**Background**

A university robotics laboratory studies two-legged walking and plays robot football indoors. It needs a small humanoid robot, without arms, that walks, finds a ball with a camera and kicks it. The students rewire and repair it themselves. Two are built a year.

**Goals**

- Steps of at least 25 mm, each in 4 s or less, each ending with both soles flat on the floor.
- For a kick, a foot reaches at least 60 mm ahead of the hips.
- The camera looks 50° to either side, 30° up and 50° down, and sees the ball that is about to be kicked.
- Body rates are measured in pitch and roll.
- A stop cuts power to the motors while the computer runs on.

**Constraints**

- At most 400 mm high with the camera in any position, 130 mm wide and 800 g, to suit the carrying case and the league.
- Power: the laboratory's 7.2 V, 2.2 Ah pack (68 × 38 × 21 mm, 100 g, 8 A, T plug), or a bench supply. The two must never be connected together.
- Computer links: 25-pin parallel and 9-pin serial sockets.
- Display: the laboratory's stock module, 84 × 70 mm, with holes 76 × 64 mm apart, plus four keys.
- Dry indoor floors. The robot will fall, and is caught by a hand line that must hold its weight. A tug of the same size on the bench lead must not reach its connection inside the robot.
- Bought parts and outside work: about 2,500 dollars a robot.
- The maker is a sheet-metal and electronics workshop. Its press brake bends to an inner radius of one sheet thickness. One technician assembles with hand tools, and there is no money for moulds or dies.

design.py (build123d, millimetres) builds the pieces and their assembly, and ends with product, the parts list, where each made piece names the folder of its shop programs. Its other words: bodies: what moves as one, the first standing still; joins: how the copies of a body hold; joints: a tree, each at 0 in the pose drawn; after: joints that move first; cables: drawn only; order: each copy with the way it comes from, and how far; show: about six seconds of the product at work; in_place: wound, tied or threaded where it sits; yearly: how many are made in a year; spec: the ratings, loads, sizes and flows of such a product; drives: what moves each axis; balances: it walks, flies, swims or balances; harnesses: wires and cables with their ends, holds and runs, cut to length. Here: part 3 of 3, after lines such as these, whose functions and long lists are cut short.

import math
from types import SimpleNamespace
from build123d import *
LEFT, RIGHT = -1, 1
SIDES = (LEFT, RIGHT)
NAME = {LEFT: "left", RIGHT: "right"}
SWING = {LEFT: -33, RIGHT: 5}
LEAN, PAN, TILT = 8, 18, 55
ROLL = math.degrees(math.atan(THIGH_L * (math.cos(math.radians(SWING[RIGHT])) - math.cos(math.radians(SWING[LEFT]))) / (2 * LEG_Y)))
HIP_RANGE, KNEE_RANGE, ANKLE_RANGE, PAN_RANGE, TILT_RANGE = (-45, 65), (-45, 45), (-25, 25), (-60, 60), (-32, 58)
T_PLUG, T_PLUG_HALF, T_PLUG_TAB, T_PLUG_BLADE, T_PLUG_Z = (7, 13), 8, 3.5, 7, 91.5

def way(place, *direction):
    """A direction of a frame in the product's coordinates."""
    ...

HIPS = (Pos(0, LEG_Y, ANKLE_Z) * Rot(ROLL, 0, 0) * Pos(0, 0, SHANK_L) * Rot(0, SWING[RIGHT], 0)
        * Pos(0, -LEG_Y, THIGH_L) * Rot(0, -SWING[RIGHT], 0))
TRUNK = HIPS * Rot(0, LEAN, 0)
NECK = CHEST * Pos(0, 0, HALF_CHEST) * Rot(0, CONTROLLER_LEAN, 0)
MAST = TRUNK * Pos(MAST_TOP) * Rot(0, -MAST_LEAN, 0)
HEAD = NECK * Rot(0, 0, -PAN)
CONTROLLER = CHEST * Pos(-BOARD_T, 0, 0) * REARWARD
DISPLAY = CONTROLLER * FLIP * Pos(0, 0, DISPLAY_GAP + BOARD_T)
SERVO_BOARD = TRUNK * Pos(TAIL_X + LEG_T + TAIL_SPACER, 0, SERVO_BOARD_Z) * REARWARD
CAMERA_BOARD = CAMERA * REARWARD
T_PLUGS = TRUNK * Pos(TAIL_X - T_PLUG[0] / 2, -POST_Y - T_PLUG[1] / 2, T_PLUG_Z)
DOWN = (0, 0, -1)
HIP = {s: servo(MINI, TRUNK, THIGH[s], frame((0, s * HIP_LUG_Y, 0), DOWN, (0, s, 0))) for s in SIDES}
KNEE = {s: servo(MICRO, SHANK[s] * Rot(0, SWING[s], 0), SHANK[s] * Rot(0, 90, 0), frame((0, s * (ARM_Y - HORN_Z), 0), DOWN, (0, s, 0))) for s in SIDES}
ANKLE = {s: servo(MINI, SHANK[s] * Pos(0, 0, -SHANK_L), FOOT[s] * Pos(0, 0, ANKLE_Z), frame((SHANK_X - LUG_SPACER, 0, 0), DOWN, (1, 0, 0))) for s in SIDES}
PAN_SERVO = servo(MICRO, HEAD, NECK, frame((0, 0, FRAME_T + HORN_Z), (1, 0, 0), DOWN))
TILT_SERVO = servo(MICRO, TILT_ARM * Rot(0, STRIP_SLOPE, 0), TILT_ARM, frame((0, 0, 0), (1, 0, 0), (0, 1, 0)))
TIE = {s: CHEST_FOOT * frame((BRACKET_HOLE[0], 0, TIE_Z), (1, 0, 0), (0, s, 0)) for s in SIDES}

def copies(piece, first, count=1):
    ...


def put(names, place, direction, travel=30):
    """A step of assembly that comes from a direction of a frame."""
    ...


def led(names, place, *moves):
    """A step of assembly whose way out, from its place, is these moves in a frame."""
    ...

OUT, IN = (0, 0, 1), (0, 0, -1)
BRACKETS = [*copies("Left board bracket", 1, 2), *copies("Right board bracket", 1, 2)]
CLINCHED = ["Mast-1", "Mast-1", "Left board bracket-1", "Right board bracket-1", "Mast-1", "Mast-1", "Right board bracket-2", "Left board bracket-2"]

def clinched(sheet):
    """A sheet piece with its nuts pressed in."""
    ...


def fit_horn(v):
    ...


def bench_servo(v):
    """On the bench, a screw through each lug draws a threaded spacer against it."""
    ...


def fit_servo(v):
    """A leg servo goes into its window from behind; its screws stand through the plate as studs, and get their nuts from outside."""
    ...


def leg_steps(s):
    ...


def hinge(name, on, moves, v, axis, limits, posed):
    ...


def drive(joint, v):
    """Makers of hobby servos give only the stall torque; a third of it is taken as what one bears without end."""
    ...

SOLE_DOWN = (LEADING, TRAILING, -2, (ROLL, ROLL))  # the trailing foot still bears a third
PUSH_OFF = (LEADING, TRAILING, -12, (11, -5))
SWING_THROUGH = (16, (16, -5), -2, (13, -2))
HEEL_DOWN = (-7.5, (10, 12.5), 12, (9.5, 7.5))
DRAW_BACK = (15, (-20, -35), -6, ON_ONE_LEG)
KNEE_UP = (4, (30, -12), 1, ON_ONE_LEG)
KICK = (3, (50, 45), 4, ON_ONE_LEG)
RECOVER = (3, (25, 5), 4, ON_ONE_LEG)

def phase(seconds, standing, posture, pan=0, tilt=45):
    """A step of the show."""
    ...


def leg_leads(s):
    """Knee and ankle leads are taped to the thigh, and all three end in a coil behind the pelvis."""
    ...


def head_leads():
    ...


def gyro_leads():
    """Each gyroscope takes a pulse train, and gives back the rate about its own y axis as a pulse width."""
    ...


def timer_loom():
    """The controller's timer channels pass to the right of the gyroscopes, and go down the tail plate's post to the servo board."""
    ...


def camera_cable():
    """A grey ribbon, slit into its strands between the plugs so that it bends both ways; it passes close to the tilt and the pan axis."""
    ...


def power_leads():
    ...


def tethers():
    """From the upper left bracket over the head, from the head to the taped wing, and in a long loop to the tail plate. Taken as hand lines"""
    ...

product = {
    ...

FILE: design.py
    # Tapes and pads stick by their own adhesive. Every nut is set with a thread locker fit for plastics, which has no join of its own
    "joins": [
        *[[f"Sole rubber-{n}", f"{other}-{n}", "glue"] for n in (1, 2) for other in ("Foot", "Sole sponge")],
        *[[f"Gyro pad-{n}", other, "glue"] for n in (1, 2) for other in ("Mast-1", f"Gyroscope-{n}")],
        ["Battery pad-1", "Mast-1", "glue"],
        # Two straps go round the pack and one over its ends, closed by hook and loop; opened, they let it slide out to the left
        *[[name, "Battery-1", "tie"] for name in (*copies("Battery strap", 1, 2), "End strap-1")],
        *[[f"Clinch nut-{n}", sheet, "press"] for n, sheet in enumerate(CLINCHED, 1)],
        [TILT_SERVO.body, PAN_SERVO.body, "glue"],  # epoxy on roughened cases
        *[[part, "Camera board-1", "solder"] for part in ("Ribbon header-1", "Crystal-1")],
        *[[f"Thigh tape-{n}", f"Thigh-{n}", "glue"] for n in (1, 2)],
        *[[f"Ankle tape-{n}", ANKLE[s].body, "glue"] for n, s in enumerate(SIDES, 1)],
        *[[tape, "Tail plate-1", "glue"] for tape in ("Loom tape-1", "Timer tape-1")],
        *[[name, "Tail plate-1", "tie"] for name in ("Lead tie-1", "Plug tie-1")],
        ["Plug tie-1", "Supply plug-1", "tie"],
        ["Supply plug-1", "Tail plate-1", "glue"],  # epoxy takes the push and pull of plugging in shear, and the tie keeps it from peeling
        *[[f"{tube}-{n}", plug, "glue"] for tube, plug in (("Plug sleeve", "Battery plug-1"), ("Supply sleeve", "Supply plug-1")) for n in (1, 2)],
        ["Display header-1", "Display board-1", "solder"],
        *[[part, "Controller board-1", "solder"] for part in (*copies("Key switch", 1, 4), "Power switch-1", "Film capacitor-1", "Resettable fuse-1",
                                                               "Parallel socket-1", "Serial socket-1", "Display socket-1")],
    ],
    "joints": [
        *[joint for s in SIDES for joint in (
            hinge(f"{NAME[s]} hip", "trunk", f"{NAME[s]} thigh", HIP[s], way(HIPS, 0, 1, 0), HIP_RANGE, SWING[s] - LEAN),
            hinge(f"{NAME[s]} knee", f"{NAME[s]} thigh", f"{NAME[s]} shank", KNEE[s], way(HIPS, 0, -1, 0), KNEE_RANGE, SWING[s]),
            hinge(f"{NAME[s]} ankle", f"{NAME[s]} shank", f"{NAME[s]} foot", ANKLE[s], [-1, 0, 0], ANKLE_RANGE, round(ROLL, 1)))],
        hinge("pan", "trunk", "head", PAN_SERVO, way(NECK, *DOWN), PAN_RANGE, PAN),
        hinge("tilt", "head", "camera", TILT_SERVO, way(HEAD, 0, -1, 0), TILT_RANGE, TILT),
    ],
    "drives": [*[drive(f"{NAME[s]} {joint}", v[s]) for s in SIDES for joint, v in (("hip", HIP), ("knee", KNEE), ("ankle", ANKLE))],
               drive("pan", PAN_SERVO), drive("tilt", TILT_SERVO)],
    "balances": True,
    "order": [
        {"put": ["Pelvis-1"]},
        clinched("Mast-1"), put(["@Mast-1"], TRUNK, OUT), put(copies("Frame screw", 1, 2), TRUNK, IN, 60),
        *fit_servo(HIP[LEFT]), *fit_servo(HIP[RIGHT]),
        {"group": "tail", "steps": [{"put": ["Tail plate-1"]}, {"put": ["Loom tape-1"], "in_place": "wound"},
                                    put(copies("Tail screw", 1, 4), SERVO_BOARD, IN), put(copies("Tail spacer", 1, 4), SERVO_BOARD, OUT),
                                    put(["Servo board-1"], SERVO_BOARD, OUT), put(copies("Frame nut", 3, 4), SERVO_BOARD, OUT)]},
        put(["@tail"], TRUNK, (1, 0, 0)),
        put(copies("Deck screw", 1, 2), TRUNK, OUT), put(copies("Frame nut", 1, 2), TRUNK, IN),
        {"group": "neck", "steps": [{"put": ["Top plate-1"]}, put([PAN_SERVO.disc], NECK, OUT), put(PAN_SERVO.screws, NECK, IN)]},
        put(["@neck"], NECK, OUT), put(copies("Top screw", 1, 2), NECK, OUT),
        bench_servo(PAN_SERVO), put([f"@{PAN_SERVO.body}"], NECK, OUT), put([PAN_SERVO.centre], NECK, IN),
        {"group": "controller", "steps": [
            {"put": ["Controller board-1"]},
            *[put(unit, CONTROLLER, IN) for unit in (*[[f"Key switch-{n}", f"Key cap-{n}"] for n in range(1, 5)], ["Power switch-1", "Power switch lever-1"],
                                                     ["Parallel socket-1", "Parallel shell-1"], ["Serial socket-1", "Serial shell-1"],
                                                     ["Film capacitor-1"], ["Display socket-1"], copies("Display standoff", 1, 4))],
            put(["Resettable fuse-1"], CONTROLLER, OUT),
            *[step for bracket in BRACKETS for step in (clinched(bracket), put([f"@{bracket}"], CONTROLLER, OUT))],
            put(copies("Frame screw", 5, 4), CONTROLLER, OUT),
            put(["Tie spacer-1"], TRUNK, (1, 0, 0)), put(["Tie rod-1"], TIE[LEFT], OUT, 90), *[put([f"Tie nut-{n}"], TIE[s], OUT) for n, s in enumerate(SIDES, 1)],
            {"group": "display", "steps": [{"put": ["Display board-1", "Display bezel-1", "Display glass-1"]}, put(["Display header-1"], DISPLAY, IN)]},
            put(["@display"], CONTROLLER, IN), put(copies("Display screw", 1, 4), CONTROLLER, IN)]},
        put(["@controller"], TRUNK, (-1, 0, 0), 50),
        put(copies("Frame screw", 3, 2), TRUNK, IN, 60), put(copies("Top screw", 3, 2), NECK, OUT, 50),
        *leg_steps(LEFT), *leg_steps(RIGHT),
        put(["Battery pad-1"], TRUNK, OUT), put(["Battery-1"], TRUNK, (0, -1, 0), 80),
        {"put": copies("Battery strap", 1, 2), "in_place": "threaded"}, {"put": ["End strap-1"], "in_place": "threaded"},
        put(copies("Gyro pad", 1, 2), MAST, (1, 0, 0)),
        *[put([f"Gyroscope-{n}", f"Gyroscope lamp-{n}"], MAST, (1, 0, 0)) for n in (2, 1)],
        bench_servo(TILT_SERVO), put([f"@{TILT_SERVO.body}"], HEAD, OUT), *fit_horn(TILT_SERVO),
        {"group": "camera", "steps": [{"put": ["Lens holder-1"]},
                                      {"group": "lens", "steps": [{"put": ["Lens-1", "Lens glass-1"]}, put(["Lens lock ring-1"], CAMERA_BOARD, OUT)]}, put(["@lens"], CAMERA_BOARD, IN),
                                      {"group": "sensor", "steps": [{"put": ["Camera board-1"]}, put(["Ribbon header-1", "Crystal-1"], CAMERA_BOARD, OUT)]},
                                      put(["@sensor"], CAMERA_BOARD, OUT),
                                      put(copies("Camera spacer", 1, 2), CAMERA_BOARD, OUT), put(["Camera bracket-1"], CAMERA_BOARD, OUT),
                                      put(copies("Camera screw", 1, 2), CAMERA_BOARD, OUT)]},
        put(["@camera"], HEAD, (0, 1, 0), 60),
        put(TILT_SERVO.screws, TILT_SERVO.horn, OUT),
        # Each half of the T plug is wired on the bench, a pole at a time: sleeve onto the wire, solder, slide the sleeve home, shrink it
        {"group": "supply half", "steps": [{"put": ["Supply plug-1"]}, {"put": copies("Supply sleeve", 1, 2), "in_place": "threaded"}]},
        put(["@supply half"], T_PLUGS, OUT, 50), {"put": ["Plug tie-1"], "in_place": "tied"},
        {"group": "battery half", "steps": [{"put": ["Battery plug-1"]}, put(copies("Plug sleeve", 1, 2), T_PLUGS, IN, 15)]},
        led(["@battery half"], T_PLUGS, (0, 0, -T_PLUG_BLADE - 0.3), (0, -40, 0)),
        put(["Charge plug-1", *copies("Charge contact", 1, 2)], TRUNK, (0, -1, 0)), put(["Bench boot-1", "Bench plug-1"], TRUNK, (0, -1, 0)),
        {"put": [*copies("Ankle tape", 1, 2), *copies("Thigh tape", 1, 2), *copies("Coil tape", 1, 2), "Timer tape-1"], "in_place": "wound"},
        {"put": ["Lead tie-1"], "in_place": "tied"},
    ],
    # Rails
    #   PACK       7.2 V 8 A    battery with its protection board; battery lead, T plugs and supply lead to the servo board's inlet J1 and its 7 A fuse
    #   BENCH      7.2 V 8 A    bench supply; bench lead to the inlet J3 and a 7 A fuse of its own
    #                           the source switch SW2 breaks before it makes, so that pack and bench supply never meet
    #   +5V_LEFT   5 V 5 A      converter U1 on the servo board: left leg and head, 4.4 A with all stalled
    #   +5V_RIGHT  5 V 5 A      converter U2 on the servo board: right leg and gyroscopes, 2.9 A with all stalled
    #                           each socket has a resettable fuse: a servo's holds 1.1 A and trips at 2.2 A, under the 2.5 A of its lead; a gyroscope's holds 0.2 A
    #   VLOGIC     7.2 V 0.6 A  1.5 A fuse, controller lead, resettable fuse and power switch; the controller's regulator makes +5V for logic, display and camera
    # Drives: each servo holds its own bridge and potentiometer, and has no brake. Its pulse comes from a timer channel, by the timer loom and its own lead
    #   left ankle J11, knee J12, hip J13; right hip J14, knee J15, ankle J16; pan J21, tilt J22
    # Sensors: pitch gyroscope J23 and J24, roll gyroscope J25 and J26, by their leads and the timer loom; the camera by its cable to the controller's J2
    # Stop: slide switch SW1 on the servo board shuts both converters off, and the controller runs on
    # Display: +5V, ground and bus by its soldered header and the socket strip J9 on the controller
    # The T plug's leads are soldered before their sleeves are shrunk; all others are laid before tapes and ties close over them
    "harnesses": [{"after": "Bench plug-1", **harness}
                  for harness in (*leg_leads(LEFT), *leg_leads(RIGHT), *head_leads(), *gyro_leads(), timer_loom(), camera_cable(), *power_leads())],
    "cables": tethers(),  # cords that carry no current
    # It looks for the ball, steps up to it and kicks; each step is 31 long, and its heel is down before the weight leaves the other foot
    "show": [
        phase(0.7, RIGHT, SOLE_DOWN, -42, 0),
        phase(0.6, RIGHT, PUSH_OFF, 35, 15),
        phase(0.55, RIGHT, SWING_THROUGH),
        phase(0.35, RIGHT, HEEL_DOWN),
        phase(1.4, LEFT, SOLE_DOWN, tilt=TILT),
        phase(0.6, LEFT, PUSH_OFF, tilt=TILT),  # bowed, it sees the ball within reach of its kick
        phase(0.5, LEFT, DRAW_BACK, tilt=TILT),
        phase(0.25, LEFT, KNEE_UP, tilt=TILT),
        phase(0.2, LEFT, KICK),
        phase(0.4, LEFT, RECOVER, tilt=5),
        phase(0.35, LEFT, HEEL_DOWN, tilt=20),
        phase(1.4, RIGHT, SOLE_DOWN),
        {"move": dict.fromkeys(["pan", "tilt", *(f"{NAME[s]} {joint}" for s in SIDES for joint in ("hip", "knee", "ankle"))], 0), "seconds": 0.6},
    ],
    "spec": {"grams": 700, "volts": 7.2},
}
